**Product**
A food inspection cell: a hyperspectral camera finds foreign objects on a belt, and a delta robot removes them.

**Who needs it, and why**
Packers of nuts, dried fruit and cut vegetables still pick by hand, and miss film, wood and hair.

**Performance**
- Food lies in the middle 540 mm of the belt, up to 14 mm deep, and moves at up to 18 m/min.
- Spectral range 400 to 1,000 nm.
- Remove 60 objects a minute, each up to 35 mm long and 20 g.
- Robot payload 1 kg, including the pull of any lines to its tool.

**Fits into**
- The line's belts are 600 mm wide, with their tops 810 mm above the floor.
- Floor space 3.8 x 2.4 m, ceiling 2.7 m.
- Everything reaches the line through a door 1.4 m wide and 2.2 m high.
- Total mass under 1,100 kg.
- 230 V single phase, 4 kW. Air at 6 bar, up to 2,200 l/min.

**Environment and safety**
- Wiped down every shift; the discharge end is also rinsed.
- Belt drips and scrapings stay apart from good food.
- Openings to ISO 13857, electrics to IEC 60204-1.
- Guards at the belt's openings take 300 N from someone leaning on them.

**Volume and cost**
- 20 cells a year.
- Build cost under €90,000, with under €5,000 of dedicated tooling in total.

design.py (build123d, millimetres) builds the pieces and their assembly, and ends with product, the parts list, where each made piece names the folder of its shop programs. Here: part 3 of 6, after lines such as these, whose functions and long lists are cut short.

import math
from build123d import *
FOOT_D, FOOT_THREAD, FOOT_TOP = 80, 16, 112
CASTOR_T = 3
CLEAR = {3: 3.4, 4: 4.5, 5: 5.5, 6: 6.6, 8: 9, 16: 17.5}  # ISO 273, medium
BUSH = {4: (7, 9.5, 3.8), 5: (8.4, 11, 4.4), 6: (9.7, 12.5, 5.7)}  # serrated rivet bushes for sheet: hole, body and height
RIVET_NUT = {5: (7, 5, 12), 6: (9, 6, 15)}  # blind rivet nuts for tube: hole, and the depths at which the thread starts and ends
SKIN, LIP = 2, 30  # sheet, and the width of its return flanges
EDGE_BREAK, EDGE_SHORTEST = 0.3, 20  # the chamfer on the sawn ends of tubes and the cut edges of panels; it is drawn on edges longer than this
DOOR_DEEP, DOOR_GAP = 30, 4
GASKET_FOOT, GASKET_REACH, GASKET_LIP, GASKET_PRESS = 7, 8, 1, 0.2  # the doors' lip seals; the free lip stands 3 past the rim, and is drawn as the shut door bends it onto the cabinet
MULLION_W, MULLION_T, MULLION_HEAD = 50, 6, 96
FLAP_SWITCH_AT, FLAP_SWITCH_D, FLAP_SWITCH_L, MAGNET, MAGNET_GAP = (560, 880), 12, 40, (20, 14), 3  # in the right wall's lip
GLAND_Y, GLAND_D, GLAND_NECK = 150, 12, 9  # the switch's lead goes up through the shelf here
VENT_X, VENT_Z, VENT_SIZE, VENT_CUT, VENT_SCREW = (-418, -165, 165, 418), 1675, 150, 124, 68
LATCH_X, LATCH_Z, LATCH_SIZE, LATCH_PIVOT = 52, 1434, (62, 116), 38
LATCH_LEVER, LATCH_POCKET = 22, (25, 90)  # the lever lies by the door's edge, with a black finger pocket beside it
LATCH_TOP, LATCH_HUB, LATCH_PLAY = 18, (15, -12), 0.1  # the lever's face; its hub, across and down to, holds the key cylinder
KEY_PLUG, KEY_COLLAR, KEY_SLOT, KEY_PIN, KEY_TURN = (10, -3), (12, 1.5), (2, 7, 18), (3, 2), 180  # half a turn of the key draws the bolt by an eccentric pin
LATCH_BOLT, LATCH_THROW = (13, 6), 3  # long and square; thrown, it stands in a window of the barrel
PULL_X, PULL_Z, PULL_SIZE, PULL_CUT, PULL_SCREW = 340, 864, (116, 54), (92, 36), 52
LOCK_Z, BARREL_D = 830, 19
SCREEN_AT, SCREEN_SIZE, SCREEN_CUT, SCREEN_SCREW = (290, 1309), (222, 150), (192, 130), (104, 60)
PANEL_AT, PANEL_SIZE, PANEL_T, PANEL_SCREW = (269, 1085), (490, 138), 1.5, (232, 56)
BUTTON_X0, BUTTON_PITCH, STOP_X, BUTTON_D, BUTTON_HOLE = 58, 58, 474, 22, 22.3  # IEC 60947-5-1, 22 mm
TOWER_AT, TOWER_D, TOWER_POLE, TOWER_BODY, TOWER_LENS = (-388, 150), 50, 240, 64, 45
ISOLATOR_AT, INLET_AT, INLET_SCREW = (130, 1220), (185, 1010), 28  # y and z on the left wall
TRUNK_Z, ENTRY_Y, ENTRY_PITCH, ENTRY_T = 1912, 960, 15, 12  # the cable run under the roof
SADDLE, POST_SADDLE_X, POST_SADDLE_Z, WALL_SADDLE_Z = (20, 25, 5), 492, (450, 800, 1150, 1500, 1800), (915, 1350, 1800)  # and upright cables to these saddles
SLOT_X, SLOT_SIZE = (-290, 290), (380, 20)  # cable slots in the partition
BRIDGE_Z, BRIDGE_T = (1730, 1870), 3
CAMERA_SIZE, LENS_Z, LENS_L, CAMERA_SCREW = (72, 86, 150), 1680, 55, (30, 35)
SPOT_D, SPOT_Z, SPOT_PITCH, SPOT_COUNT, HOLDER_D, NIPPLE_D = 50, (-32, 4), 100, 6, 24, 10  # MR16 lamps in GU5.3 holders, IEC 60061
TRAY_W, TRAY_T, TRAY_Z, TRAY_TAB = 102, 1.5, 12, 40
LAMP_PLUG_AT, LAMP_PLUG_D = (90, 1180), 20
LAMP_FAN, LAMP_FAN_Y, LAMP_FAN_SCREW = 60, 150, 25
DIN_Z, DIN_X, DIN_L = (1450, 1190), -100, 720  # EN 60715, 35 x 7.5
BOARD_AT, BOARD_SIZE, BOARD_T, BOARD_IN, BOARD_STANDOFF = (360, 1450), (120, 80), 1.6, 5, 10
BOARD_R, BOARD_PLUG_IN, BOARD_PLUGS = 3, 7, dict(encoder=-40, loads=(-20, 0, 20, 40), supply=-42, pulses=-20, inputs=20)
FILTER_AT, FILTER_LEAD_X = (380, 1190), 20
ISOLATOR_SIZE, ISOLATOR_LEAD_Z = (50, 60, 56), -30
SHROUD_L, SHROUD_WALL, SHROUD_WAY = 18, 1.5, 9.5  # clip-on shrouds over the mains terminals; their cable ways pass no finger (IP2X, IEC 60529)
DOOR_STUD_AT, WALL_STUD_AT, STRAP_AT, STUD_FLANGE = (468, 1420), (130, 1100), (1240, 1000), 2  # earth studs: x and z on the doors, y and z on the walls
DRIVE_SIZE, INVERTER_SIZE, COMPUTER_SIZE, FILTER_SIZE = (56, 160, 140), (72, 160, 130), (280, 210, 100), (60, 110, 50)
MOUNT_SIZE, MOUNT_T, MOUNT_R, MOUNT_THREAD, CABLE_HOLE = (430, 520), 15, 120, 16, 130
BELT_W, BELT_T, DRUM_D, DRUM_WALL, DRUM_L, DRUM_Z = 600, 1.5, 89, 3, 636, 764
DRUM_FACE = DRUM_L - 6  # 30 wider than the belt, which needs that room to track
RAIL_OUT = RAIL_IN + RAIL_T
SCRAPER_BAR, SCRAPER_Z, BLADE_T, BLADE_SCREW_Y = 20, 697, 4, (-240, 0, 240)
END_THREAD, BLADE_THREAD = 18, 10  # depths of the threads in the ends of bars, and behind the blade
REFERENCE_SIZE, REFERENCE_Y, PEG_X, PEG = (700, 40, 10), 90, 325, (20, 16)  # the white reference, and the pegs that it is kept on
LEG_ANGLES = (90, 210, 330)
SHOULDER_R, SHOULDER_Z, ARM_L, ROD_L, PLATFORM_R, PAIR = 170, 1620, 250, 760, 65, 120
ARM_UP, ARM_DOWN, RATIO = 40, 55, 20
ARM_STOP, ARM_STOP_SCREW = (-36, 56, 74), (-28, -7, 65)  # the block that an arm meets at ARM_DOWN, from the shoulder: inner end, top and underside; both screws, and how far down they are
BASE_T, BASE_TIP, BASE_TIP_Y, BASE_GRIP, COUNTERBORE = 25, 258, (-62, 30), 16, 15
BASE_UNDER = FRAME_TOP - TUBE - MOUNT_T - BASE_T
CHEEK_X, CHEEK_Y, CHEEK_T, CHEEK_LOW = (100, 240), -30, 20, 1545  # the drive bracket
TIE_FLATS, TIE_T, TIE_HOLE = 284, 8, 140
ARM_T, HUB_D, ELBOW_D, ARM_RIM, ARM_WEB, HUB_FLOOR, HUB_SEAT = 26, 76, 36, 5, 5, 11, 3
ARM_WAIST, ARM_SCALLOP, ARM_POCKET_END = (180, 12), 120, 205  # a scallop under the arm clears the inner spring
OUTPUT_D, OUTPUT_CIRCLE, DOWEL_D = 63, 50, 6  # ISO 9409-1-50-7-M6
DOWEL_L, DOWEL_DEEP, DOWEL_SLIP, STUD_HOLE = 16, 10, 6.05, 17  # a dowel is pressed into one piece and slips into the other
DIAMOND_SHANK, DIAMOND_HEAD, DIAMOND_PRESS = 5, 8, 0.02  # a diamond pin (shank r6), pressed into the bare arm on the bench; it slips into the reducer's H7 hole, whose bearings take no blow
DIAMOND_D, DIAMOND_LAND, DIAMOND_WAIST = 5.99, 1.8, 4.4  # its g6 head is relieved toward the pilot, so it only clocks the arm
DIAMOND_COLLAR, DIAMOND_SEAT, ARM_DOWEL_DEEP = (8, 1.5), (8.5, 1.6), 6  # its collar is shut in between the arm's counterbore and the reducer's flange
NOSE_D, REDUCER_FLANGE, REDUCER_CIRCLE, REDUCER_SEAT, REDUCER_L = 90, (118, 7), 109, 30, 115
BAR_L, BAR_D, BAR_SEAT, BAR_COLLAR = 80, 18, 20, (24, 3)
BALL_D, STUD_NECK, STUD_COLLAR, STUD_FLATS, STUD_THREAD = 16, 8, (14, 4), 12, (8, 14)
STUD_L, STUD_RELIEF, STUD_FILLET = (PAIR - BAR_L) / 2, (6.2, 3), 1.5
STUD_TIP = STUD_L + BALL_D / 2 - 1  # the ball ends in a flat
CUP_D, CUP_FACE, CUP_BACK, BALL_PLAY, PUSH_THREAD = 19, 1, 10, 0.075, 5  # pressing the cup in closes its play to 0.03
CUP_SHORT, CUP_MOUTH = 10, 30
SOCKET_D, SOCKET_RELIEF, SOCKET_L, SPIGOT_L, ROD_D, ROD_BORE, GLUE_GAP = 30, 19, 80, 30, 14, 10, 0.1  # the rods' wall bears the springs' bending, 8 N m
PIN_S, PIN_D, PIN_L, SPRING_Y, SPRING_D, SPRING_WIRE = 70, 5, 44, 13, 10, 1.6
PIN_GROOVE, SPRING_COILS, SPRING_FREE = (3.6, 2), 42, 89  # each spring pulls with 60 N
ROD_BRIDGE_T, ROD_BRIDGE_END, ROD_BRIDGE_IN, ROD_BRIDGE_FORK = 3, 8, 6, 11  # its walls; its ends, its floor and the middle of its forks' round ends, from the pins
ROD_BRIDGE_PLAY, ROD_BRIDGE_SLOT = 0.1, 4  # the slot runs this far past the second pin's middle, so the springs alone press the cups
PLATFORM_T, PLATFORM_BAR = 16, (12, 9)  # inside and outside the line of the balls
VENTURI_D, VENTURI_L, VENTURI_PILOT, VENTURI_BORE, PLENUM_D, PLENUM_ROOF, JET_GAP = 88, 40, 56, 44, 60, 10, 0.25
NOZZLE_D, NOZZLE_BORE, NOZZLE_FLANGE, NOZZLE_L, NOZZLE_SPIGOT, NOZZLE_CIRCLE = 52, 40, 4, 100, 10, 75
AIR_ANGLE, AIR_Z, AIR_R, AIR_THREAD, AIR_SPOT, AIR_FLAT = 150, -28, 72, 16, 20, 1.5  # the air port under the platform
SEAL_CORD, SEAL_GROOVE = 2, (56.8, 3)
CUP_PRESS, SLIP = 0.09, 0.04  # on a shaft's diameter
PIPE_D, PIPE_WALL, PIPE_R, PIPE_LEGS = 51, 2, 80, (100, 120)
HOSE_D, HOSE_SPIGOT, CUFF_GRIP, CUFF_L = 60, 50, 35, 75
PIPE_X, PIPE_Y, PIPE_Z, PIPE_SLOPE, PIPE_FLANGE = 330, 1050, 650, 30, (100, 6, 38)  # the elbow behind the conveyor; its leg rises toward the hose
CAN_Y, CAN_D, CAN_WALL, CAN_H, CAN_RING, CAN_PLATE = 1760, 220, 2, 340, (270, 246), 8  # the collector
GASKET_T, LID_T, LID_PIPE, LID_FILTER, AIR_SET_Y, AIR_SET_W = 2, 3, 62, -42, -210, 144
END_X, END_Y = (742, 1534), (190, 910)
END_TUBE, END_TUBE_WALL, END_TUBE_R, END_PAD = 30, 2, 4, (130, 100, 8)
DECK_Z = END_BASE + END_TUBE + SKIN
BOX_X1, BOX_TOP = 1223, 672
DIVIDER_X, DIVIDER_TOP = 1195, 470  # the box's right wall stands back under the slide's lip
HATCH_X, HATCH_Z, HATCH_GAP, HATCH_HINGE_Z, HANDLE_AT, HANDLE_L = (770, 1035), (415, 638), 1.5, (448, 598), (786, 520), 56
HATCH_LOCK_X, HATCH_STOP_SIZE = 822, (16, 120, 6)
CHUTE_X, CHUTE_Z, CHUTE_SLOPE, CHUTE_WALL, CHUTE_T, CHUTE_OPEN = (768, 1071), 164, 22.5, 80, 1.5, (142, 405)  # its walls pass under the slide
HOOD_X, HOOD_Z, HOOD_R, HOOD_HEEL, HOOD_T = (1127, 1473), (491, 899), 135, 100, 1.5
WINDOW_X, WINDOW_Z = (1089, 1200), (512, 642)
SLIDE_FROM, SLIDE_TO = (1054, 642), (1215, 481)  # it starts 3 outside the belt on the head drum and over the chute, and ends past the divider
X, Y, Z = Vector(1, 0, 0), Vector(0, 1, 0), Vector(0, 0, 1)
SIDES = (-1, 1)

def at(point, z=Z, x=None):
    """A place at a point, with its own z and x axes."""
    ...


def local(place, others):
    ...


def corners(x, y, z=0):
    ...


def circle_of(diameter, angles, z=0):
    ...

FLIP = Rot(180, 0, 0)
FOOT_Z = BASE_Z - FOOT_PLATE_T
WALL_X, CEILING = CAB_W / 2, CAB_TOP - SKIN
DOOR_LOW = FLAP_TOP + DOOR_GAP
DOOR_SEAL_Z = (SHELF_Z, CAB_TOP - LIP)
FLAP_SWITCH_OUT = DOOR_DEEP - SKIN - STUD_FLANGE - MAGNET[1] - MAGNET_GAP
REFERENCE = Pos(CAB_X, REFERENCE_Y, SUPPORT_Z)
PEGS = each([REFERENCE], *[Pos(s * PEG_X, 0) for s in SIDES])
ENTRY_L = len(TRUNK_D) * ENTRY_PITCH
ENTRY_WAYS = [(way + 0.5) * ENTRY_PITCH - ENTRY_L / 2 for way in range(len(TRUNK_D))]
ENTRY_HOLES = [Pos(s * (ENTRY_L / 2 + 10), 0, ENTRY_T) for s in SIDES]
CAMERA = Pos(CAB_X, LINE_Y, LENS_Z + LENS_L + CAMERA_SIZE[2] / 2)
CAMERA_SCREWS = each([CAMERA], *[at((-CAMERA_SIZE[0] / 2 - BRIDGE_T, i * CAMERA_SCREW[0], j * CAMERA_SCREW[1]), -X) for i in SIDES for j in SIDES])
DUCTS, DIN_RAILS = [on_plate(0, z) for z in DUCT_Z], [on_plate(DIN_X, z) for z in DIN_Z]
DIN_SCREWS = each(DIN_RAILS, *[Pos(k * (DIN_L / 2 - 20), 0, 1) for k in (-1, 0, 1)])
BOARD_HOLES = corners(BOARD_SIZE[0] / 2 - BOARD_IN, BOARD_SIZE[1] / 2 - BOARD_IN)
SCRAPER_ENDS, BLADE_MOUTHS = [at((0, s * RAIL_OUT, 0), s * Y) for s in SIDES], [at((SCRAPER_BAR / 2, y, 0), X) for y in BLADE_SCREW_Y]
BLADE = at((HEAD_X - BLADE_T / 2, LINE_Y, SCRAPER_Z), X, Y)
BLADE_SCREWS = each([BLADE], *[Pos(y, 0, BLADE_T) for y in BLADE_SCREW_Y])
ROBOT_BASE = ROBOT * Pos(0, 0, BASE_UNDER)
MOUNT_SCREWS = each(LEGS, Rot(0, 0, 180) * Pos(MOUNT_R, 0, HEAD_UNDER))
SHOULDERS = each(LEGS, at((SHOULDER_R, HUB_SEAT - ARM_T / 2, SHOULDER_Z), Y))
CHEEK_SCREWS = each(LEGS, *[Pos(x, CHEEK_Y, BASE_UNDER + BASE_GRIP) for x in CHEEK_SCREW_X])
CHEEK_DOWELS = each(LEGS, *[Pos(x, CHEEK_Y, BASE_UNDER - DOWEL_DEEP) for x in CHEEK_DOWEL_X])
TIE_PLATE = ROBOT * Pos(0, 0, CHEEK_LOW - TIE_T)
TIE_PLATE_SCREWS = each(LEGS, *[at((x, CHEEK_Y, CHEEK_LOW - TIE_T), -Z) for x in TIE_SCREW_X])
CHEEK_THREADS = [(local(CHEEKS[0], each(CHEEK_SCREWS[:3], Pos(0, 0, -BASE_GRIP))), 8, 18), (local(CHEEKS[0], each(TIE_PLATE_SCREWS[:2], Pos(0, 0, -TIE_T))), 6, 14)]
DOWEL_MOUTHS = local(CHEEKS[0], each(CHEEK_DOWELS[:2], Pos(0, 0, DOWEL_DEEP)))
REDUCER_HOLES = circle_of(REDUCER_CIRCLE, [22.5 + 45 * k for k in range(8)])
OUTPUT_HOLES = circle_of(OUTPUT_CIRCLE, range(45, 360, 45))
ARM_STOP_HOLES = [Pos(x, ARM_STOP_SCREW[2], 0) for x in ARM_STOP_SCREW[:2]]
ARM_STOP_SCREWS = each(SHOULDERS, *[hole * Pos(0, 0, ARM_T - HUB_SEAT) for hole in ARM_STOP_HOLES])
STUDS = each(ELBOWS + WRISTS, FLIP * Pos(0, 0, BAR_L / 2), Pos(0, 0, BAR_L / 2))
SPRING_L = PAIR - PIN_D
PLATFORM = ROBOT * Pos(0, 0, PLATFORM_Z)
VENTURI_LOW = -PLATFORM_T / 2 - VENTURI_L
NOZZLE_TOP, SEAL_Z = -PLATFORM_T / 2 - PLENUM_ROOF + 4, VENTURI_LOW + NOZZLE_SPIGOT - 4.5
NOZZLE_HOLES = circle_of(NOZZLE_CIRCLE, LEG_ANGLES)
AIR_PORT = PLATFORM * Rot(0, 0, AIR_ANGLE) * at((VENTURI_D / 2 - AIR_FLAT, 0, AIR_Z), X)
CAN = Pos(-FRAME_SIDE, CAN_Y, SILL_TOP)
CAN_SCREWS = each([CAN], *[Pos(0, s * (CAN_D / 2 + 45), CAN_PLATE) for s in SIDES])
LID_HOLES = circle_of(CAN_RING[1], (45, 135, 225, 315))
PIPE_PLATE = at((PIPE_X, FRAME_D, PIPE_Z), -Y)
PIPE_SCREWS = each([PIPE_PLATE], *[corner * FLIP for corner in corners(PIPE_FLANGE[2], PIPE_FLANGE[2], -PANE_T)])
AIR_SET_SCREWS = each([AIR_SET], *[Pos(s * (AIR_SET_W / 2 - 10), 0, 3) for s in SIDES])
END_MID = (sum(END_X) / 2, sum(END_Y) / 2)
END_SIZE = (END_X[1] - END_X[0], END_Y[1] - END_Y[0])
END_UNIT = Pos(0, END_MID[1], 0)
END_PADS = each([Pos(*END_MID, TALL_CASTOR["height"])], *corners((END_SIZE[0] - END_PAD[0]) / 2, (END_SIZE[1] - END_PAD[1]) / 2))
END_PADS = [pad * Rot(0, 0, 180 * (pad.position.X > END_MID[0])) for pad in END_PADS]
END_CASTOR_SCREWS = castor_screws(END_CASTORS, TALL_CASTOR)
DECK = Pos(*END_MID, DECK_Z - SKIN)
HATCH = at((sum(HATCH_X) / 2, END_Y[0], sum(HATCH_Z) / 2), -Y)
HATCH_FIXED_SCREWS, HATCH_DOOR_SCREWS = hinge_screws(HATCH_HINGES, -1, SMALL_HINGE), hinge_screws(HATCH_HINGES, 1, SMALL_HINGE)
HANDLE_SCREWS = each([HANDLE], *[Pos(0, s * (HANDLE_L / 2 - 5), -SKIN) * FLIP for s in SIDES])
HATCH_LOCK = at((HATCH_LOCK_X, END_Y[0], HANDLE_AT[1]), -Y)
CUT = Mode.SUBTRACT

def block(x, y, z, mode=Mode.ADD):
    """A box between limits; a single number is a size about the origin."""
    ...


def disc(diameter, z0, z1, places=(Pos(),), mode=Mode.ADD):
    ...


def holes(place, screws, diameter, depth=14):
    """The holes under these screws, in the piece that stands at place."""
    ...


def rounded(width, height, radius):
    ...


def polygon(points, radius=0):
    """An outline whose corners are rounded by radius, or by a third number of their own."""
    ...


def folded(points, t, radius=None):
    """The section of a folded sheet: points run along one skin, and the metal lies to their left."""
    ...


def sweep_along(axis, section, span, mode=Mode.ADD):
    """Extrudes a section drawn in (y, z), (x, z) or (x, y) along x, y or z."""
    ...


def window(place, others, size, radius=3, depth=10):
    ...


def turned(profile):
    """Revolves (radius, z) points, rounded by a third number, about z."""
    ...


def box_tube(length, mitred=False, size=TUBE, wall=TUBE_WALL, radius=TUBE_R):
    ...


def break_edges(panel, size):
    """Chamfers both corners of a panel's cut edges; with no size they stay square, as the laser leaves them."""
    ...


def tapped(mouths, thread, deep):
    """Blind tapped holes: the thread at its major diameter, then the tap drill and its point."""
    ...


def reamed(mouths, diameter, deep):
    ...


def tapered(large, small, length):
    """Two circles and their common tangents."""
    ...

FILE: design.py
def make_scraper_bar():
    with BuildPart() as bar:
        Box(SCRAPER_BAR, 2 * RAIL_OUT, SCRAPER_BAR)
        tapped(SCRAPER_ENDS, 8, END_THREAD)
        tapped(BLADE_MOUTHS, 5, BLADE_THREAD)
    return bar.part


def make_scraper_blade():
    with BuildPart() as blade:
        block(DRUM_FACE, (-SCRAPER_BAR / 2, DRUM_Z - DRUM_D / 2 - BELT_T - SCRAPER_Z), (0, BLADE_T))
        with BuildSketch(*local(BLADE, BLADE_SCREWS)):  # slots set it against the belt, and take up its wear
            SlotOverall(10, CLEAR[5], rotation=90)
        extrude(amount=-BLADE_T, mode=CUT)
    return blade.part


def make_white_reference():
    with BuildPart() as strip:  # kept face down behind the flap, and laid across the stopped belt to calibrate the whole line
        block(*REFERENCE_SIZE[:2], (0, REFERENCE_SIZE[2]))
        disc(PEG[0] + 2, 0, REFERENCE_SIZE[2], local(REFERENCE, PEGS), CUT)
    return strip.part


# ---------------------------------------------------------------- Delta robot

def make_robot_base():
    with BuildPart() as base:
        tips = [(Rot(0, 0, angle) * Pos(BASE_TIP, y)).position for angle in LEG_ANGLES for y in BASE_TIP_Y]
        extrude(polygon([(p.X, p.Y) for p in tips], 15), BASE_T)
        disc(CABLE_HOLE, 0, BASE_T, mode=CUT)
        holes(ROBOT_BASE, MOUNT_SCREWS, MOUNT_THREAD, MOUNT_T + BASE_T)
        holes(ROBOT_BASE, CHEEK_SCREWS, CLEAR[8], BASE_T)
        disc(COUNTERBORE, 0, BASE_T, local(ROBOT_BASE, CHEEK_SCREWS), CUT)
        disc(DOWEL_SLIP, 0, 2 * BASE_T, local(ROBOT_BASE, CHEEK_DOWELS), CUT)
    return base.part


def make_drive_bracket():
    with BuildPart() as bracket:
        (x0, x1), top, low = (x - SHOULDER_R for x in CHEEK_X), SHOULDER_Z - BASE_UNDER, SHOULDER_Z - CHEEK_LOW
        extrude(polygon([(x0, top), (x1, top), (x1, low, 12), (x0, low)], 3), CHEEK_T)
        disc(NOSE_D, 0, CHEEK_T, mode=CUT)
        chamfer(bracket.edges().filter_by(GeomType.CIRCLE).filter_by(lambda e: abs(e.radius - NOSE_D / 2) < 0.01).sort_by(Axis.Z)[0], 0.5)
        disc(5, 0, CHEEK_T, REDUCER_HOLES, CUT)
        disc(6, 0, CHEEK_T, ARM_STOP_HOLES, CUT)
        for mouths, d, deep in CHEEK_THREADS:
            tapped(mouths, d, deep)
        reamed(DOWEL_MOUTHS, DOWEL_D, DOWEL_DEEP)
    return bracket.part


def make_arm_stop():
    with BuildPart() as stop:  # its slanted face meets the under edge of the lowered arm
        (end, top, low), near, far = ARM_STOP, CHEEK_T - REDUCER_SEAT, ARM_T - HUB_SEAT
        square = math.radians(ARM_DOWN + 90) - math.asin((HUB_D - ELBOW_D) / 2 / ARM_L)
        slant = [((HUB_D / 2 - y * math.sin(square)) / math.cos(square), y) for y in (top, low)]
        sweep_along("z", polygon([(end, top), *slant, (end, low)]), (near, far))
        holes(SHOULDERS[0], ARM_STOP_SCREWS[:2], CLEAR[6], far - near)
    return stop.part


def make_tie_plate():
    with BuildPart() as plate:
        with BuildSketch() as outline:
            RegularPolygon(TIE_FLATS / 2, 6, major_radius=False)
            fillet(outline.vertices(), 15)
            Circle(TIE_HOLE / 2, mode=CUT)
        extrude(amount=TIE_T)
        holes(TIE_PLATE, TIE_PLATE_SCREWS, CLEAR[6] + 0.4)
    return plate.part


def arm_pocket():
    """The outline of the pockets that lighten both sides of an upper arm."""
    lean = math.asin((HUB_D - ELBOW_D) / 2 / ARM_L)
    x0, x1 = HUB_D / 2 + ARM_RIM, ARM_POCKET_END
    y0, y1 = ((HUB_D / 2 - ARM_RIM - x * math.sin(lean)) / math.cos(lean) for x in (x0, x1))
    under = y0 + (ARM_WAIST[1] - ARM_RIM - 2 - y0) * (x1 - x0) / (ARM_WAIST[0] - x0)
    return polygon([(x0, -y0), (x1, -y1), (x1, under), (x0, y0)], 8)


def make_upper_arm():
    with BuildPart() as arm:
        inner, outer, middle = -HUB_SEAT, ARM_T - HUB_SEAT, ARM_T / 2 - HUB_SEAT
        sweep_along("z", tapered(HUB_D, ELBOW_D, ARM_L), (inner, outer))
        disc(2 * ARM_SCALLOP, inner, outer, [Pos(ARM_WAIST[0], ARM_WAIST[1] + ARM_SCALLOP)], CUT)
        sweep_along("z", arm_pocket(), (inner, middle - ARM_WEB / 2), CUT)
        sweep_along("z", arm_pocket(), (middle + ARM_WEB / 2, outer), CUT)
        disc(OUTPUT_D, inner, 0, mode=CUT)  # pilot of the reducer's output flange
        disc(HUB_D - 2 * ARM_RIM, HUB_FLOOR, outer, mode=CUT)
        disc(CLEAR[6], 0, HUB_FLOOR, OUTPUT_HOLES, CUT)
        reamed([Pos(OUTPUT_CIRCLE / 2, 0) * FLIP], DOWEL_D, ARM_DOWEL_DEEP)  # blind: the dowel can't walk out over the food
        disc(DIAMOND_SEAT[0], 0, DIAMOND_SEAT[1], [Pos(OUTPUT_CIRCLE / 2, 0)], CUT)
        disc(BAR_SEAT, inner, outer, [Pos(ARM_L, 0)], CUT)
        chamfer(arm.edges().filter_by(GeomType.CIRCLE).filter_by(lambda e: abs(e.radius - OUTPUT_D / 2) < 0.01).sort_by(Axis.Z)[0], 0.5)
    return arm.part


def elbow_bar_profile():
    r, seat, collar, end, face = BAR_D / 2, (BAR_SEAT - SLIP) / 2, BAR_COLLAR[0] / 2, BAR_L / 2, ARM_T / 2
    return [(0, -end), (r - 0.5, -end), (r, 0.5 - end), (r, -face - 2), (seat, -face), (seat, face), (collar, face), (collar, face + BAR_COLLAR[1]), (r, face + BAR_COLLAR[1] + 3), (r, end - 0.5), (r - 0.5, end), (0, end)]


def make_elbow_bar():
    with BuildPart() as bar:
        turned(elbow_bar_profile())
        tapped([Pos(0, 0, BAR_L / 2), FLIP * Pos(0, 0, BAR_L / 2)], STUD_THREAD[0], STUD_HOLE)
    return bar.part


def stud_profile():
    thread, neck, collar = STUD_THREAD[0] / 2, STUD_NECK / 2, STUD_COLLAR[0] / 2
    return [(0, -STUD_THREAD[1]), (thread - 0.8, -STUD_THREAD[1]), (thread, 0.8 - STUD_THREAD[1]), (thread, -STUD_RELIEF[1]), (STUD_RELIEF[0] / 2, -STUD_RELIEF[1]), (STUD_RELIEF[0] / 2, 0), (collar, 0),
            (collar, STUD_COLLAR[1]), (neck, STUD_COLLAR[1] + collar - neck), (neck, STUD_L), (0, STUD_L)]


def make_ball_stud():
    with BuildPart() as stud:
        turned(stud_profile())
        with Locations((0, 0, STUD_L)):
            Sphere(BALL_D / 2)
        fillet(stud.edges().filter_by(GeomType.CIRCLE).filter_by_position(Axis.Z, STUD_COLLAR[1] + 1, STUD_L - BALL_D / 4), STUD_FILLET)
        split(bisect_by=Plane.XY.offset(STUD_TIP), keep=Keep.BOTTOM)
        for s in SIDES:  # spanner flats
            block((s * STUD_FLATS / 2, s * BALL_D), BALL_D, (0, STUD_COLLAR[1] + 3), CUT)
    return stud.part


def socket_profile():
    shank, spigot, end = ROD_D / 2, ROD_BORE / 2 - GLUE_GAP, SOCKET_L + SPIGOT_L
    return [(0, 0), (shank, 0), (shank, SOCKET_L), (spigot, SOCKET_L), (spigot, end - 0.8), (spigot - 0.8, end), (0, end)]


def make_rod_socket():
    with BuildPart() as socket:
        turned(socket_profile())
        Sphere(SOCKET_D / 2)
        block((-SOCKET_D, CUP_FACE), 2 * SOCKET_D, (-SOCKET_D, SOCKET_RELIEF), CUT)  # the stud swings over this face
        disc(CUP_D, CUP_FACE, CUP_BACK, [at((0, 0, 0), X)], CUT)
        disc(PUSH_THREAD, 0, SOCKET_D, [at((0, 0, 0), X)], CUT)  # an M5 screw pushes a worn cup out
        disc(PIN_D, -ROD_D, ROD_D, [at((0, 0, PIN_S), Y)], CUT)
    return socket.part


def cup_profile():
    r = (CUP_D + CUP_PRESS) / 2
    return [(0, CUP_FACE), (r, CUP_FACE), (r, CUP_BACK - 0.6), (r - 0.6, CUP_BACK), (0, CUP_BACK)]


def cup_mouth(z):
    """The radius of the cone that leads into the cup's sphere."""
    return CUP_R * math.cos(math.radians(CUP_SHORT)) + (CUP_THROAT - z) * math.tan(math.radians(CUP_MOUTH))


CUP_R = BALL_D / 2 + BALL_PLAY
CUP_THROAT = CUP_R * math.sin(math.radians(CUP_SHORT))


def make_ball_cup():
    with BuildPart() as cup:
        turned(cup_profile())
        with BuildSketch(Plane.XZ):
            with BuildLine():
                throat = (cup_mouth(CUP_THROAT), CUP_THROAT)
                Polyline((0, CUP_R), (0, 0), (cup_mouth(0), 0), throat)
                RadiusArc(throat, (0, CUP_R), -CUP_R)
            make_face()
        revolve(axis=Axis.Z, mode=CUT)
    return cup.part


def spring_pin_profile():
    r, end, near, far = (PIN_D - SLIP) / 2, PIN_L / 2, SPRING_Y - PIN_GROOVE[1] / 2, SPRING_Y + PIN_GROOVE[1] / 2
    half = [(r, near), (PIN_GROOVE[0] / 2, near), (PIN_GROOVE[0] / 2, far), (r, far), (r, end - 0.5), (r - 0.5, end), (0, end)]
    return [(x, -z) for x, z in half[::-1]] + half


def make_spring_pin():
    with BuildPart() as pin:  # it slips into its socket with retaining compound; the springs' hooks lie in its grooves
        turned(spring_pin_profile())
    return pin.part


def make_rod_spring():
    with BuildPart() as spring:
        disc(SPRING_D, 0, SPRING_L)
        disc(SPRING_D - 2 * SPRING_WIRE, 0, SPRING_L, mode=CUT)
    return spring.part


def make_rod_bridge():
    with BuildPart() as bridge:  # it swings on the rear rods' lower spring pins and straddles both shanks, so the hose cannot roll them
        length, under = (-PAIR - ROD_BRIDGE_END, ROD_BRIDGE_END), -ROD_BRIDGE_IN - ROD_BRIDGE_T
        block(length, PIN_L, (under, ROD_BRIDGE_IN))
        block(length, PIN_L - 2 * ROD_BRIDGE_T, 2 * ROD_BRIDGE_IN, CUT)  # the springs lie in this channel
        with BuildSketch(Pos(ROD_BRIDGE_FORK, 0), Pos(-PAIR - ROD_BRIDGE_FORK, 0)):
            SlotCenterToCenter(4 * ROD_BRIDGE_FORK, ROD_D + 2 * ROD_BRIDGE_PLAY)
        extrude(amount=under, mode=CUT)
        disc(PIN_D + ROD_BRIDGE_PLAY, -PIN_L, PIN_L, [at((0, 0, 0), Y)], CUT)
        block((length[0], ROD_BRIDGE_SLOT - PAIR), PIN_L, PIN_D + ROD_BRIDGE_PLAY, CUT)
    return bridge.part


def make_platform():
    with BuildPart() as platform:
        inner, outer, half = PLATFORM_R - PLATFORM_BAR[0], PLATFORM_R + PLATFORM_BAR[1], BAR_L / 2
        lobe = [(inner, -half, 8), (outer, -half, 1), (outer, half, 1), (inner, half, 8)]
        sweep_along("z", polygon([(*tuple((Rot(0, 0, angle) * Pos(x, y)).position)[:2], r) for angle in LEG_ANGLES for x, y, r in lobe]), PLATFORM_T)
        disc(VENTURI_PILOT, -PLATFORM_T, PLATFORM_T, mode=CUT)
        disc(4, -PLATFORM_T, PLATFORM_T, NOZZLE_HOLES, CUT)
        tapped(local(PLATFORM, STUDS[6:]), STUD_THREAD[0], STUD_HOLE)
    return platform.part


def venturi_profile():
    r, pilot, spigot, bore, plenum = VENTURI_D / 2, (VENTURI_PILOT - SLIP) / 2, PIPE_D / 2, VENTURI_BORE / 2, PLENUM_D / 2
    under, over, top = -PLATFORM_T / 2, PLATFORM_T / 2, PLATFORM_T / 2 + HOSE_SPIGOT
    return [(plenum + 1, VENTURI_LOW), (r - 0.5, VENTURI_LOW), (r, VENTURI_LOW + 0.5), (r, under - 0.5), (r - 0.5, under), (pilot, under), (pilot, over - 1), (pilot - 1, over), (spigot, over),
            (spigot, top - 1), (spigot - 1, top), (bore, top), (bore, under - PLENUM_ROOF), (plenum, under - PLENUM_ROOF), (plenum, VENTURI_LOW + 2)]


def make_venturi_body():
    with BuildPart() as body:
        turned(venturi_profile())
        disc(CLEAR[4], VENTURI_LOW, 0, NOZZLE_HOLES, CUT)
        disc(AIR_THREAD, 5, -16, local(PLATFORM, [AIR_PORT]), CUT)  # M16 x 1.5 air port
        disc(AIR_SPOT, 0, 5, local(PLATFORM, [AIR_PORT]), CUT)
    return body.part


def nozzle_profile():
    """Air leaves the plenum upward through the gap round the sleeve, and draws the find up the bore."""
    tube, flange, spigot, sleeve, bore = NOZZLE_D / 2, VENTURI_D / 2, (PLENUM_D - SLIP) / 2, VENTURI_BORE / 2 - JET_GAP, NOZZLE_BORE / 2
    under, groove, seat, top = VENTURI_LOW - NOZZLE_FLANGE, SEAL_GROOVE[0] / 2, VENTURI_LOW + NOZZLE_SPIGOT, NOZZLE_TOP
    low, high = (SEAL_Z + s * SEAL_GROOVE[1] / 2 for s in SIDES)
    return [(tube - 2, -NOZZLE_L), (tube - 0.5, -NOZZLE_L), (tube, 0.5 - NOZZLE_L), (tube, under), (flange - 0.5, under), (flange, under + 0.5), (flange, VENTURI_LOW), (spigot, VENTURI_LOW),
            (spigot, low), (groove, low), (groove, high), (spigot, high), (spigot, seat - 1), (spigot - 1, seat), (sleeve, seat), (sleeve, top - 0.5), (sleeve - 0.5, top),
            (bore, top), (bore, under), (tube - 2, under - 12)]


def make_nozzle():
    with BuildPart() as nozzle:
        turned(nozzle_profile())
        disc(CLEAR[4], VENTURI_LOW - NOZZLE_FLANGE, VENTURI_LOW, NOZZLE_HOLES, CUT)
    return nozzle.part


# ---------------------------------------------------------------- Suction line

def make_suction_elbow():
    with BuildPart() as elbow:
        with BuildLine(Plane.XZ) as path:
            FilletPolyline((0, 0), (0, PIPE_LEGS[0] + PIPE_R), (PIPE_R + PIPE_LEGS[1], PIPE_LEGS[0] + PIPE_R), radius=PIPE_R)
        with BuildSketch():
            Circle(PIPE_D / 2)
            Circle(PIPE_D / 2 - PIPE_WALL, mode=CUT)
        sweep(path=path.wire())
    return elbow.part


def make_pipe_flange():
    with BuildPart() as flange:
        extrude(rounded(PIPE_FLANGE[0], PIPE_FLANGE[0], 10), PIPE_FLANGE[1])
        disc(PIPE_D + 0.4, 0, PIPE_FLANGE[1], mode=CUT)
        holes(PIPE_PLATE, PIPE_SCREWS, 5)
    return flange.part


def make_collector_base(edge=EDGE_BREAK):
    with BuildPart() as base:
        far = CAN_D / 2 + 60
        extrude(Pos(0, (AIR_SET_Y - 30 + far) / 2) * rounded(AIR_SET_W + 4, far - AIR_SET_Y + 30, 10), CAN_PLATE)
        disc(CAN_D + 16, 0, CAN_PLATE)
        holes(CAN, CAN_SCREWS, CLEAR[6])
        holes(CAN, AIR_SET_SCREWS, 5)
        break_edges(base, edge)
    return base.part


def make_collector_can():
    with BuildPart() as can:
        disc(CAN_D, CAN_PLATE, CAN_PLATE + CAN_H)
        disc(CAN_D - 2 * CAN_WALL, 0, CAN_PLATE + CAN_H, mode=CUT)
    return can.part


def lid_ring(t, bolt):
    disc(CAN_RING[0], 0, t)
    disc(bolt, 0, t, LID_HOLES, CUT)


def make_collector_rim():
    with BuildPart() as rim:
        lid_ring(CAN_PLATE, 8)
        disc(CAN_D - 4 * CAN_WALL, 0, CAN_PLATE, mode=CUT)
    return rim.part


def make_lid_gasket():
    with BuildPart() as gasket:
        lid_ring(GASKET_T, CLEAR[8])
        disc(CAN_D - 4 * CAN_WALL, 0, GASKET_T, mode=CUT)
    return gasket.part


def make_collector_lid():
    with BuildPart() as lid:
        lid_ring(LID_T, CLEAR[8])
        disc(PIPE_D + 0.4, 0, LID_T, [Pos(LID_PIPE, 0)], CUT)
        disc(64.4, 0, LID_T, [Pos(LID_FILTER, 0)], CUT)
    return lid.part


# ---------------------------------------------------------------- Discharge unit

def make_cart_long_rail():
    with BuildPart() as rail:
        box_tube(END_SIZE[0], True, END_TUBE, END_TUBE_WALL, END_TUBE_R)
    return rail.part


def make_cart_short_rail():
    with BuildPart() as rail:
        box_tube(END_SIZE[1], True, END_TUBE, END_TUBE_WALL, END_TUBE_R)
    return rail.part


def make_castor_pad():
    with BuildPart() as pad:
        extrude(rounded(*END_PAD[:2], 5), END_PAD[2])
        holes(END_PADS[0], END_CASTOR_SCREWS[:4], 6)
    return pad.part


def make_deck(edge=EDGE_BREAK):
    with BuildPart() as deck:
        extrude(rounded(*END_SIZE, 2), SKIN)
        x0, x1 = END_X[0] + END_TUBE, DIVIDER_X - 10  # the box has no floor: it is hosed out from above and drains
        window(DECK, [Pos((x0 + x1) / 2, END_MID[1], DECK_Z)], (x1 - x0, END_SIZE[1] - 2 * END_TUBE), 10)
        break_edges(deck, edge)
    return deck.part


def box_wall(s):
    y = s * END_SIZE[1] / 2
    sweep_along("x", folded([(y, DECK_Z), (y, BOX_TOP), (y - s * LIP, BOX_TOP)][::s], SKIN), (END_X[0], BOX_X1))


def make_box_front(edge=EDGE_BREAK):
    with BuildPart() as wall:
        box_wall(-1)
        through = (-END_SIZE[1] / 2, SKIN - END_SIZE[1] / 2)
        block(HATCH_X, through, HATCH_Z, CUT)
        block(CHUTE_X, through, (DECK_Z, CHUTE_OPEN[1]), CUT)
        (x0, x1), (z0, z1) = WINDOW_X, WINDOW_Z
        sweep_along("y", polygon([(x0, z0, HOOD_HEEL), (x1, z0), (x1, z1), (x0, z1)], 2), through, CUT)
        holes(END_UNIT, HATCH_FIXED_SCREWS, BUSH[4][0])
        break_edges(wall, edge)
    return wall.part


def make_box_rear(edge=EDGE_BREAK):
    with BuildPart() as wall:
        box_wall(1)
        break_edges(wall, edge)
    return wall.part


def cross_wall(x, s, top):
    y = END_SIZE[1] / 2 - SKIN
    sweep_along("z", folded([(x - s * 20, -y), (x, -y), (x, y), (x - s * 20, y)][::s], SKIN), (DECK_Z, top))


def make_box_left(edge=EDGE_BREAK):
    with BuildPart() as wall:
        cross_wall(END_X[0], -1, BOX_TOP - 2 * SKIN)
        break_edges(wall, edge)
    return wall.part


def make_box_right(edge=EDGE_BREAK):
    with BuildPart() as wall:
        cross_wall(DIVIDER_X, 1, DIVIDER_TOP)
        break_edges(wall, edge)
    return wall.part


def make_discharge_slide(edge=EDGE_BREAK):
    with BuildPart() as slide:
        sweep_along("y", folded([(SLIDE_TO[0], SLIDE_TO[1] - 25), SLIDE_TO, SLIDE_FROM, (SLIDE_FROM[0], SLIDE_FROM[1] - 25)], SKIN), END_SIZE[1] - 2 * SKIN)
        break_edges(slide, edge)
    return slide.part

def make_chute(edge=EDGE_BREAK):
    with BuildPart() as chute:
        slope, half = math.radians(CHUTE_SLOPE), (CHUTE_X[1] - CHUTE_X[0]) / 2
        high, length, toe = CHUTE_WALL * math.cos(slope), (END_Y[1] - SKIN) / math.cos(slope), 4 * CHUTE_T
        sweep_along("y", folded([(-half, high), (-half, 0), (half, 0), (half, high)], CHUTE_T), (0, length))
        sweep_along("x", polygon([(0, toe), (high * math.tan(slope), high), (0, high)]), 3 * half, CUT)  # the walls end upright
        break_edges(chute, edge)
    return chute.part


def make_hood(edge=EDGE_BREAK):
    with BuildPart() as hood:
        sweep_along("y", folded([(HOOD_X[1], HOOD_Z[0]), (HOOD_X[1], HOOD_Z[1]), (HOOD_X[0], HOOD_Z[1])], HOOD_T, HOOD_R - HOOD_T), END_SIZE[1])
        break_edges(hood, edge)
    return hood.part


def make_hood_side(edge=EDGE_BREAK):
    with BuildPart() as side:
        (x0, x1), (z0, z1) = HOOD_X, HOOD_Z
        extrude(polygon([(x0, z0, HOOD_HEEL), (x1, z0), (x1, z1, HOOD_R), (x0, z1)], 2), HOOD_T)
        break_edges(side, edge)
    return side.part


def make_hatch():
    with BuildPart() as hatch:
        extrude(rounded(HATCH_X[1] - HATCH_X[0] - 2 * HATCH_GAP, HATCH_Z[1] - HATCH_Z[0] - 2 * HATCH_GAP, 2), -SKIN)
        holes(HATCH, HATCH_DOOR_SCREWS, BUSH[4][0])
        holes(HATCH, HANDLE_SCREWS, CLEAR[4])
        holes(HATCH, [HATCH_LOCK], BARREL_D + 0.4)
    return hatch.part


def make_hatch_stop():
    with BuildPart() as stop:
        extrude(rounded(*HATCH_STOP_SIZE[:2], 2), -HATCH_STOP_SIZE[2])
    return stop.part


def make_interface_board():
    with BuildPart() as board:
        extrude(rounded(*BOARD_SIZE, BOARD_R), BOARD_T)
        disc(3.2, 0, BOARD_T, BOARD_HOLES, CUT)
    return board.part


# ---------------------------------------------------------------- Bought parts

def hexagon(flats, z0, z1, mode=Mode.ADD):
    with BuildSketch() as outline:
        RegularPolygon(flats / 2, 6, major_radius=False)
    sweep_along("z", outline.sketch, (z0, z1), mode)


def slab(width, height, radius, z0, z1, x=0, y=0, mode=Mode.ADD):
    sweep_along("z", Pos(x, y) * rounded(width, height, radius), (z0, z1), mode)


def make_screw(standard, d, length):
    """Cap, button, flanged button and hexagon heads."""
    key = {3: 2.5, 4: 3, 5: 4, 6: 5, 8: 6, 16: 14}[d]
    shank = [(d / 2, 0), (d / 2, 0.5 - length), (d / 2 - 0.5, -length), (0, -length)]
    with BuildPart() as screw:
        if standard == "ISO4762":
            r = {3: 5.5, 4: 7, 5: 8.5, 6: 10, 8: 13, 16: 24}[d] / 2
            turned([(0, d), (r - 0.1 * d, d), (r, 0.9 * d), (r, 0)] + shank)
            hexagon(key, 0.45 * d, d, CUT)
        elif standard == "ISO4017":
            turned([(0, 0)] + shank)
            hexagon({6: 10, 8: 13}[d], 0, {6: 4, 8: 5.3}[d])
        else:
            r, high = {4: 7.6, 5: 9.5, 6: 10.5}[d] / 2, 0.55 * d
            rim = [(r, 0.15 * high), (r, 0)] if standard == "ISO7380" else [(0.9 * r, 0.4 * high), (1.15 * d, 0.3 * high), (1.15 * d, 0)]
            turned([(0, high), (0.45 * r, high), (0.78 * r, 0.62 * high)] + rim + shank)
            hexagon(0.8 * key, 0.4 * high, high, CUT)
    return screw.part


def make_grub():
    with BuildPart() as grub:
        disc(5, 0, -5)
        hexagon(2.5, -2, 0, CUT)
    return grub.part


def make_dowel():
    with BuildPart() as dowel:
        disc(DOWEL_D, 0, DOWEL_L)
        chamfer(dowel.edges().filter_by(GeomType.CIRCLE), 0.6)
    return dowel.part


def make_diamond_pin():
    with BuildPart() as pin:
        r, land, waist = DOWEL_D / 2, DIAMOND_LAND / 2, DIAMOND_WAIST / 2
        head = (-DIAMOND_COLLAR[1] - DIAMOND_HEAD, -DIAMOND_COLLAR[1])
        disc(DOWEL_D + DIAMOND_PRESS, 0, DIAMOND_SHANK)
        disc(DIAMOND_COLLAR[0], -DIAMOND_COLLAR[1], 0)
        disc(DIAMOND_D, *head)
        chamfer([pin.edges().sort_by(Axis.Z)[k] for k in (0, -1)], 0.6)
        for s in SIDES:
            sweep_along("z", polygon([(s * x, s * y) for x, y in ((land, r), (waist, 0), (land, -r), (DOWEL_D, -r), (DOWEL_D, r))]), head, CUT)
    return pin.part


def make_sleeve(outside, bore, z0, z1):
    with BuildPart() as sleeve:
        disc(outside, z0, z1)
        disc(bore, z0, z1, mode=CUT)
    return sleeve.part


def make_panel_nut(thread, flats, z):
    with BuildPart() as nut:
        hexagon(flats, z - 6, z)
        disc(thread, z - 6, z, mode=CUT)
    return nut.part


def make_rivet_bush(d, t):
    hole, body, high = BUSH[d]
    with BuildPart() as bush:
        disc(body, 0, high)
        disc(hole, 0.1 - t, 0)
        disc(d, -t, high, mode=CUT)
    return bush.part


def make_rivet_nut(d):
    hole, start, end = RIVET_NUT[d]
    with BuildPart() as nut:  # as it goes in: no flush head, and no bulge behind the wall
        disc(hole, 0, -end)
        disc(d, 0, -end, mode=CUT)
        disc(d + 0.4, 0, -start, mode=CUT)
    return nut.part


def make_earth_stud():
    with BuildPart() as stud:
        disc(14, 0, STUD_FLANGE)
        disc(5, STUD_FLANGE, STUD_FLANGE + 10)
    return stud.part


def make_nut(d):
    flats, high = {5: (8, 4.7), 8: (13, 6.8)}[d]
    with BuildPart() as nut:
        hexagon(flats, 0, high)
        disc(d, 0, high, mode=CUT)
    return nut.part


def make_flanged_sleeve(outside, bore, length, flange, t):
    with BuildPart() as sleeve:
        disc(outside, 0, length)
        disc(flange, length, length + t)
        disc(bore, 0, length + t, mode=CUT)
    return sleeve.part


def make_cable_saddle():
    with BuildPart() as saddle:  # the tie that goes through it is not drawn
        block(*SADDLE[:2], (0, SADDLE[2]))
        block(SADDLE[0], SADDLE[1] / 2, (1, SADDLE[2] - 1.5), CUT)
    return saddle.part


def make_door_gasket(s):
    with BuildPart() as gasket:  # a lip seal, stuck inside the door's rim; at the meeting edge the mullion's strip takes over
        meeting, hinged, low = s * (DOOR_GAP + SKIN), s * (WALL_X - SKIN), DOOR_LOW + SKIN
        with BuildLine(Plane.XZ.offset(-DOOR_DEEP)) as rim:
            Polyline((meeting, DOOR_SEAL_Z[0]), (meeting, low), (hinged, low), (hinged, CEILING), (meeting, CEILING), (meeting, DOOR_SEAL_Z[1]))
        with BuildSketch(Plane.XY.offset(DOOR_SEAL_Z[0])):
            t, knee, root = GASKET_LIP, GASKET_REACH / 2, GASKET_PRESS - GASKET_REACH / 2
            section = [(0, root - GASKET_FOOT), (t, root - GASKET_FOOT), (t, root), (knee, GASKET_PRESS - t), (GASKET_REACH, GASKET_PRESS - t), (GASKET_REACH, GASKET_PRESS), (knee - t / 2, GASKET_PRESS), (0, root + t / 2)]
            Polygon(*[(meeting + s * x, DOOR_DEEP + y) for x, y in section][::s], align=None)
        sweep(path=rim.wire(), transition=Transition.RIGHT)
    return gasket.part


def make_levelling_foot():
    with BuildPart() as foot:
        r = FOOT_D / 2
        turned([(0, 0), (r, 0), (r, 12, 4), (16, 26), (FOOT_THREAD / 2, 26), (FOOT_THREAD / 2, FOOT_TOP), (0, FOOT_TOP)])
        hexagon(24, 26, 38)
        hexagon(24, FOOT_Z - 13, FOOT_Z)  # lock nut
    return foot.part


def make_castor_fork(size):
    with BuildPart() as fork:
        axle, cheek = size["wheel"] / 2 - size["height"], size["tread"] / 2 + 0.5
        slab(size["plate"], size["plate"], 6, -CASTOR_T, 0)
        disc(CLEAR[6], 0, -CASTOR_T, corners(size["holes"] / 2, size["holes"] / 2), CUT)
        disc(50, -CASTOR_T, -15)
        for s in SIDES:
            sweep_along("y", polygon([(-16, -12), (size["trail"] - 8, axle - 8, 5), (size["trail"] + 10, axle - 8, 5), (size["trail"] + 10, axle + 8), (16, -12)]), (s * cheek, s * (cheek + CASTOR_T)))
        disc(8, -cheek - 6, cheek + 6, [at((size["trail"], 0, axle), Y)])
    return fork.part


def make_castor_wheel(size):
    with BuildPart() as wheel:
        axle = [at((size["trail"], 0, size["wheel"] / 2 - size["height"]), Y)]
        disc(size["wheel"], -size["tread"] / 2, size["tread"] / 2, axle)
        fillet(wheel.edges().filter_by(GeomType.CIRCLE), 4)
        disc(8, -size["tread"], size["tread"], axle, CUT)
    return wheel.part


def make_hinge_leaf(size, side):
    """The fixed leaf (side -1) carries the outer knuckles and the pin; the moving leaf has the middle knuckle, whose heel, if it has one, ends the swing on the wall."""
    length, r, t, pin = size["length"], size["r"], size["t"], [at((0, 0, size["r"]), Y)]
    with BuildPart() as leaf:
        slab(size["leaf"] - r - 0.3, length, 2, 0, t, side * (size["leaf"] + r + 0.3) / 2)
        for y0, y1 in [(-length / 6, length / 6)] if side > 0 else [(s * (length / 6 + 0.05), s * length / 2) for s in SIDES]:
            disc(2 * r, y0, y1, pin)
            block((0, side * (r + 3)), (y0, y1), (0, t))
        if side > 0:
            if "opens" in size:
                with Locations(Pos(0, 0, r) * Rot(0, size["opens"], 0) * Pos(-(r + 3) / 2, 0, 1.5 - r)):
                    Box(r + 3, length / 3, 3)
            disc(r + 0.06, -length, length, pin, CUT)
        else:
            if "opens" in size:
                block((0, -r - 4.5), length / 3 + 0.1, (0, t), CUT)
            disc(r, -length / 2, length / 2, pin)
        disc(CLEAR[size["screw"]], 0, t, [Pos(side * size["out"], s * size["pitch"] / 2) for s in SIDES], CUT)
    return leaf.part


def make_filter_fan():
    with BuildPart() as vent:
        slab(VENT_SIZE, VENT_SIZE, 4, 0, 10)
        slab(VENT_CUT, VENT_CUT, 2, -56, 0)
        with Locations(*[Pos(s * 32, 11 * k - 60, 8) * Rot(45, 0, 0) for k in range(12) for s in SIDES]):  # louvres, each side of a rib
            Box(61, 4.2, 11, mode=CUT)
        block(116, 116, (-6, 4), CUT)
        disc(114, -56, 0, mode=CUT)
        disc(46, -56, -24)
        block(118, 6, (-56, -52))
        with PolarLocations(37, 7), Locations(Pos(0, 0, -37) * Rot(35, 0, 0)):  # blades
            Box(34, 28, 1.5)
        disc(4, 0, 9, corners(VENT_SCREW, VENT_SCREW), CUT)
    return vent.part


CAM_T, CAM_RAMP, SPINDLE_D, SPINDLE_SQ = 4, 3.4, 12, 8
LATCH_CAM_Y, LOCK_CAM_Y, HATCH_CAM_Y = DOOR_DEEP + SKIN + MULLION_T, DOOR_DEEP + SKIN + 0.5, SKIN + HATCH_STOP_SIZE[2] + 0.5


def spindle(cam_y, head):
    disc(SPINDLE_D, -cam_y, head)
    block(SPINDLE_SQ, SPINDLE_SQ, (-cam_y - CAM_T, -cam_y))
    disc(4, -cam_y - CAM_T, 6 - cam_y, mode=CUT)


def bolt_way(span):
    side, top = LATCH_BOLT[1] + LATCH_PLAY, KEY_PLUG[1]
    block(span, side, (top - side, top), CUT)


def make_latch_body():
    with BuildPart() as body:
        slab(*LATCH_SIZE, 5, 0, 9, (LATCH_LEVER - LATCH_SIZE[0]) / 2 + 1, -LATCH_PIVOT)
        fillet(body.edges().group_by(Axis.Z)[-1], 2)
        slab(*LATCH_POCKET, 3, 1.5, 9, -(LATCH_LEVER + LATCH_POCKET[0]) / 2 - 2, -LATCH_PIVOT, CUT)
        disc(BARREL_D, 0.1 - LATCH_CAM_Y, 9)
        disc(SPINDLE_D + 0.1, -LATCH_CAM_Y, 9, mode=CUT)
        disc(LATCH_HUB[0] + LATCH_PLAY, LATCH_HUB[1] - LATCH_PLAY, 9, mode=CUT)
        bolt_way((0, BARREL_D))
        disc(4, 0, 7, [Pos(0, -k * LATCH_PIVOT) for k in (1, 2)], CUT)
    return body.part


def make_latch_handle():
    with BuildPart() as handle:
        spindle(LATCH_CAM_Y, 12)
        disc(*LATCH_HUB, LATCH_TOP)
        slab(LATCH_LEVER, LATCH_SIZE[1] - 10, 5, 9.05, LATCH_TOP, y=-LATCH_PIVOT)
        fillet(handle.edges().group_by(Axis.Z)[-1], 3)
        plug_d, heel = KEY_PLUG
        disc(plug_d + LATCH_PLAY, heel, LATCH_TOP, mode=CUT)
        disc(KEY_COLLAR[0] + LATCH_PLAY, heel, heel + KEY_COLLAR[1] + LATCH_PLAY, mode=CUT)
        bolt_way(BARREL_D)
    return handle.part


def make_latch_plug():
    with BuildPart() as plug:  # its wafers hold it in the hub until the key is in, and keep the key until the bolt is thrown; they are not drawn
        plug_d, heel = KEY_PLUG
        disc(plug_d, heel, LATCH_TOP)
        chamfer(plug.edges().sort_by(Axis.Z)[-1], 0.5)
        disc(KEY_COLLAR[0], heel, heel + KEY_COLLAR[1])  # its retaining ring
        disc(KEY_PIN[0], heel - KEY_PIN[1], heel, [Pos(LATCH_THROW / 2, 0)])
        block(*KEY_SLOT[:2], (LATCH_TOP - KEY_SLOT[2], LATCH_TOP), CUT)
    return plug.part


def make_latch_bolt():
    with BuildPart() as bolt:
        (length, side), top = LATCH_BOLT, KEY_PLUG[1] - LATCH_PLAY / 2
        block([(LATCH_THROW + s * length) / 2 for s in SIDES], side, (top - side, top))
        disc(BARREL_D, top - side, top, [Pos(-LATCH_THROW / 2, 0)], Mode.INTERSECT)  # its nose is flush with the barrel, and passes the door's hole
        block(KEY_PIN[0] + LATCH_PLAY, side, (top - KEY_PIN[1], top), CUT)  # the plug's pin runs in this groove
    return bolt.part


def make_lock_body(cam_y):
    with BuildPart() as body:
        disc(24, 0, 3)
        disc(BARREL_D, 0.1 - cam_y, 0)
        disc(SPINDLE_D + 0.1, -cam_y, 3, mode=CUT)
    return body.part


def make_lock_plug(cam_y):
    with BuildPart() as plug:
        spindle(cam_y, 4)
        disc(16, 3.05, 5)
        block(2, 8, (max(-10, 8 - cam_y), 5), CUT)
    return plug.part


def make_cam(length, cam_y):
    with BuildPart() as cam:
        slab(length + 10, 20, 6, -cam_y - CAM_T, -cam_y, (length - 10) / 2)
        for s in SIDES:  # ramps draw the door onto its seal
            sweep_along("x", polygon([(s * 2, -cam_y), (s * 10, -cam_y - CAM_RAMP), (s * 10, -cam_y)]), (SPINDLE_D, length), CUT)
        block(SPINDLE_SQ, SPINDLE_SQ, (0, -cam_y - CAM_T), CUT)
        disc(4.3, 0, -cam_y - CAM_T, mode=CUT)
    return cam.part


def make_recessed_pull():
    with BuildPart() as pull:
        slab(*PULL_SIZE, 6, 0, 8)
        slab(*PULL_CUT, 3, -20, 0)
        slab(PULL_CUT[0] - 4, PULL_CUT[1] - 4, 2, -18, 6, mode=CUT)
        slab(PULL_CUT[0] - 4, PULL_CUT[1] - 12, 2, 0, 8, y=-4, mode=CUT)
        disc(4, 0, 7, [Pos(s * PULL_SCREW, 0) for s in SIDES], CUT)
    return pull.part


def make_screen_case():
    with BuildPart() as case:
        slab(*SCREEN_SIZE, 4, 0, 8)
        slab(*SCREEN_CUT, 2, -38, 0)
        block(156, 92, (6, 8), CUT)
        disc(4, 0, 7, corners(*SCREEN_SCREW), CUT)
    return case.part


def make_box(x, y, z):
    with BuildPart() as box:
        block(x, y, z)
    return box.part


def make_bezel(outside=29, high=9):
    with BuildPart() as bezel:
        disc(outside, 0, high)
        chamfer(bezel.edges().sort_by(Axis.Z)[-1], 1)
        disc(BUTTON_D, -16, 0)
    return bezel.part


def make_cap(diameter, z0, z1, radius):
    with BuildPart() as cap:
        disc(diameter, z0, z1)
        fillet(cap.edges().sort_by(Axis.Z)[-1], radius)
    return cap.part


def make_selector_knob():
    with BuildPart() as knob:
        disc(23, 9, 13)
        slab(7, 23, 2, 13, 24)
    return knob.part


def make_usb_insert():
    with BuildPart() as insert:
        slab(26, 31, 2, 0, 8)
        disc(BUTTON_D, -16, 0)
        for s in SIDES:
            block(13, (s * 3, s * 9), (1, 8), CUT)
    return insert.part


def make_contact_block(wall=PANEL_T + SKIN, size=(30, 40), deep=46):
    with BuildPart() as contacts:
        slab(*size, 2, -wall - deep, -wall)
        disc(BUTTON_D, -18, -wall, mode=CUT)
    return contacts.part


def make_stop_head():
    with BuildPart() as head:
        turned([(0, 3), (12, 3), (12, 20), (20, 22), (20, 34, 4), (0, 38)])
    return head.part


def make_isolator_handle():
    with BuildPart() as handle:
        slab(64, 64, 5, 0, 8)
        disc(BUTTON_D, -16, 0)
        slab(12, 52, 3, 8, 30)
    return handle.part


def make_isolator_shroud():
    with BuildPart() as shroud:
        width, low, top = ISOLATOR_SIZE[0] - 4, -SKIN - ISOLATOR_SIZE[2], -SKIN
        block(width, (0, SHROUD_L), (low, top))
        block(width - 2 * SHROUD_WALL, (0, SHROUD_L - SHROUD_WALL), (low + SHROUD_WALL, top - SHROUD_WALL), CUT)
        disc(SHROUD_WAY, 0, SHROUD_L, [at((0, 0, ISOLATOR_LEAD_Z), Y)], CUT)
    return shroud.part


def make_filter_shroud():
    with BuildPart() as shroud:  # it stands on the backplate, over the filter's lug
        width, top = FILTER_SIZE[0] - 6, FILTER_SIZE[2]
        block(width, (0, SHROUD_L), (0, top))
        block(width - 2 * SHROUD_WALL, (0, SHROUD_L - SHROUD_WALL), (0, top - SHROUD_WALL), CUT)
        block([FILTER_LEAD_X + s * SHROUD_WAY / 2 for s in SIDES], (0, SHROUD_L), (0, top - SHROUD_WALL), CUT)
    return shroud.part


def make_mains_inlet():
    with BuildPart() as inlet:
        slab(70, 70, 5, 0, 6)
        disc(45, -28, 0)
        disc(58, 6, 52)
        disc(52, 12, 52, mode=CUT)
        disc(6, 12, 46, circle_of(30, (30, 150, 270)))
        disc(CLEAR[4], 0, 6, corners(INLET_SCREW, INLET_SCREW), CUT)
    return inlet.part


def make_tower_pole():
    with BuildPart() as pole:
        r, top = TOWER_D / 2, TOWER_POLE + TOWER_BODY
        turned([(0, -12), (BUTTON_D / 2, -12), (BUTTON_D / 2, 0), (20, 0), (20, 5), (10, 8), (10, TOWER_POLE - 14), (15, TOWER_POLE - 14), (15, TOWER_POLE), (r, TOWER_POLE + 14), (r, top), (0, top)])
    return pole.part


def make_tower_lens(tier):
    low = TOWER_POLE + TOWER_BODY + tier * TOWER_LENS
    return make_cap(TOWER_D, low, low + TOWER_LENS, 5 if tier == 2 else 1)


def make_cable_entry(cables):
    with BuildPart() as entry:
        slab(ENTRY_L + 34, 32, 4, 0, ENTRY_T)
        for x, d in zip(ENTRY_WAYS, cables):
            disc(d + 0.4, 0, ENTRY_T, [Pos(x, 0)], CUT)
        disc(CLEAR[4], 0, -ENTRY_T, ENTRY_HOLES, CUT)
    return entry.part


def make_slot_grommet():
    with BuildPart() as grommet:
        slab(*SLOT_SIZE, 8, -SKIN, 0)
        for z in (0, -SKIN - 2):
            slab(SLOT_SIZE[0] + 1.2, SLOT_SIZE[1] + 1.2, 8.6, z, z + 2)
        slab(SLOT_SIZE[0] - 5, SLOT_SIZE[1] - 5, 5.5, -5, 5, mode=CUT)
    return grommet.part


def make_camera():
    with BuildPart() as camera:
        Box(*CAMERA_SIZE)
        fillet(camera.edges().filter_by(Axis.Z), 5)
        disc(4, -BRIDGE_T, -BRIDGE_T - 9, local(CAMERA, CAMERA_SCREWS), CUT)
    return camera.part


def make_lens():
    with BuildPart() as lens:
        top = -CAMERA_SIZE[2] / 2
        turned([(0, top), (18, top), (18, top - 10), (26, top - 12), (26, top - LENS_L), (21, top - LENS_L), (21, top - LENS_L + 4), (0, top - LENS_L + 2)])
    return lens.part


SPOT_PINS = [Pos(s * 5.33 / 2, 0) for s in SIDES]


def make_spot_lamp():
    with BuildPart() as lamp:
        (face, heel), r = SPOT_Z, SPOT_D / 2
        turned([(0, face), (r, face), (r, face + 2), (r - 3, face + 2), (r - 7, face + 15, 20), (8, heel - 12), (0, heel - 12)])
        block(15, 10, (heel - 12, heel))
        disc(1.5, heel, heel + 6, SPOT_PINS)
    return lamp.part


def make_spot_holder():
    with BuildPart() as holder:
        heel = SPOT_Z[1]
        disc(HOLDER_D, heel - 6, TRAY_Z)
        disc(NIPPLE_D, TRAY_Z, TRAY_Z + 10)
        block(15, 10, (heel - 6, heel), CUT)  # spring clips grip the lamp's neck here
        disc(1.5, heel, heel + 7, SPOT_PINS, CUT)
    return holder.part


def make_cut_out():
    with BuildPart() as switch:
        disc(4, -6, 0)
        hexagon(17, 0, 3)
        disc(16, 3, 14)
    return switch.part


def make_lamp_socket():
    with BuildPart() as socket:  # with its plug in it
        turned([(0, -18), (LAMP_PLUG_D / 2, -18), (LAMP_PLUG_D / 2, 0), (14, 0), (14, 16), (11, 16), (11, 36), (6, 44), (0, 44)])
    return socket.part


def make_flap_switch():
    return make_cap(FLAP_SWITCH_D, FLAP_SWITCH_OUT - FLAP_SWITCH_L, FLAP_SWITCH_OUT, 0.5)


def make_flap_magnet():
    with BuildPart() as magnet:
        disc(MAGNET[0], STUD_FLANGE, STUD_FLANGE + MAGNET[1])
        chamfer(magnet.edges().sort_by(Axis.Z)[-1], 1)
        disc(5, STUD_FLANGE, STUD_FLANGE + 11, mode=CUT)
    return magnet.part


def make_gland():
    with BuildPart() as gland:
        turned([(0, -GLAND_NECK), (GLAND_D / 2, -GLAND_NECK), (GLAND_D / 2, 0), (7, 0), (7, 20, 3), (0, 20)])
        hexagon(17, 0, 4)
        disc(4.4, -GLAND_NECK, 20, mode=CUT)
    return gland.part


def make_lamp_fan():
    with BuildPart() as fan:
        slab(LAMP_FAN, LAMP_FAN, 4, 0, 15)
        disc(LAMP_FAN - 4, 0, 15, mode=CUT)
        disc(24, 1, 15)
        block(LAMP_FAN - 2, 3, (13, 15))
        with PolarLocations(18, 5), Locations(Pos(0, 0, 7) * Rot(35, 0, 0)):  # blades
            Box(16, 14, 1)
        disc(CLEAR[4], 0, 15, corners(LAMP_FAN_SCREW, LAMP_FAN_SCREW), CUT)
    return fan.part


def make_panel_unit(size, fins=0):
    """A drive, inverter, computer or filter with a lug at each end."""
    width, height, depth = size
    with BuildPart() as unit:
        slab(width, height, 3, 0, depth)
        slab(width - 10, height + 32, 3, 0, 3)
        disc(CLEAR[5], 0, 3, [Pos(0, s * (height / 2 + 8)) for s in SIDES], CUT)
        if fins:
            with Locations((0, 0, depth)), GridLocations(width / (fins + 1), 0, fins, 1):
                Box(0.6 * width / (fins + 1), height, 30, mode=CUT)
        else:  # display and plugs
            block(width - 20, (height / 2 - 30, height / 2 - 12), (depth - 1, depth), CUT)
            for y in (0.1, -0.3):
                block(width / 3, (y * height, (y + 0.15) * height), (depth, depth + 8))
    return unit.part


def make_din_unit(size, poles=0):
    width, height, depth = size
    with BuildPart() as unit:
        block(width, height, (1, 0.7 * depth))
        block(width, 0.6 * height, (0.7 * depth, depth))
        block(width, 34, (1, 6.5), CUT)  # its spring foot hooks behind the rail's flanges
        block(width, 35.1, (6.5, 7.5), CUT)
        if poles:
            with Locations((0, 0, 0.8 * depth)), GridLocations(width / poles, 0, poles - 1, 1):
                Box(0.6, height, 0.4 * depth, mode=CUT)
    return unit.part


def make_din_rail():
    with BuildPart() as rail:
        half = [(12.5, 1), (12.5, 7.5), (17.5, 7.5), (17.5, 6.5), (13.5, 6.5), (13.5, 0)]
        sweep_along("x", polygon([(-y, z) for y, z in half] + half[::-1]), DIN_L)
        holes(DIN_RAILS[0], DIN_SCREWS[:3], CLEAR[5] + 0.7)
    return rail.part
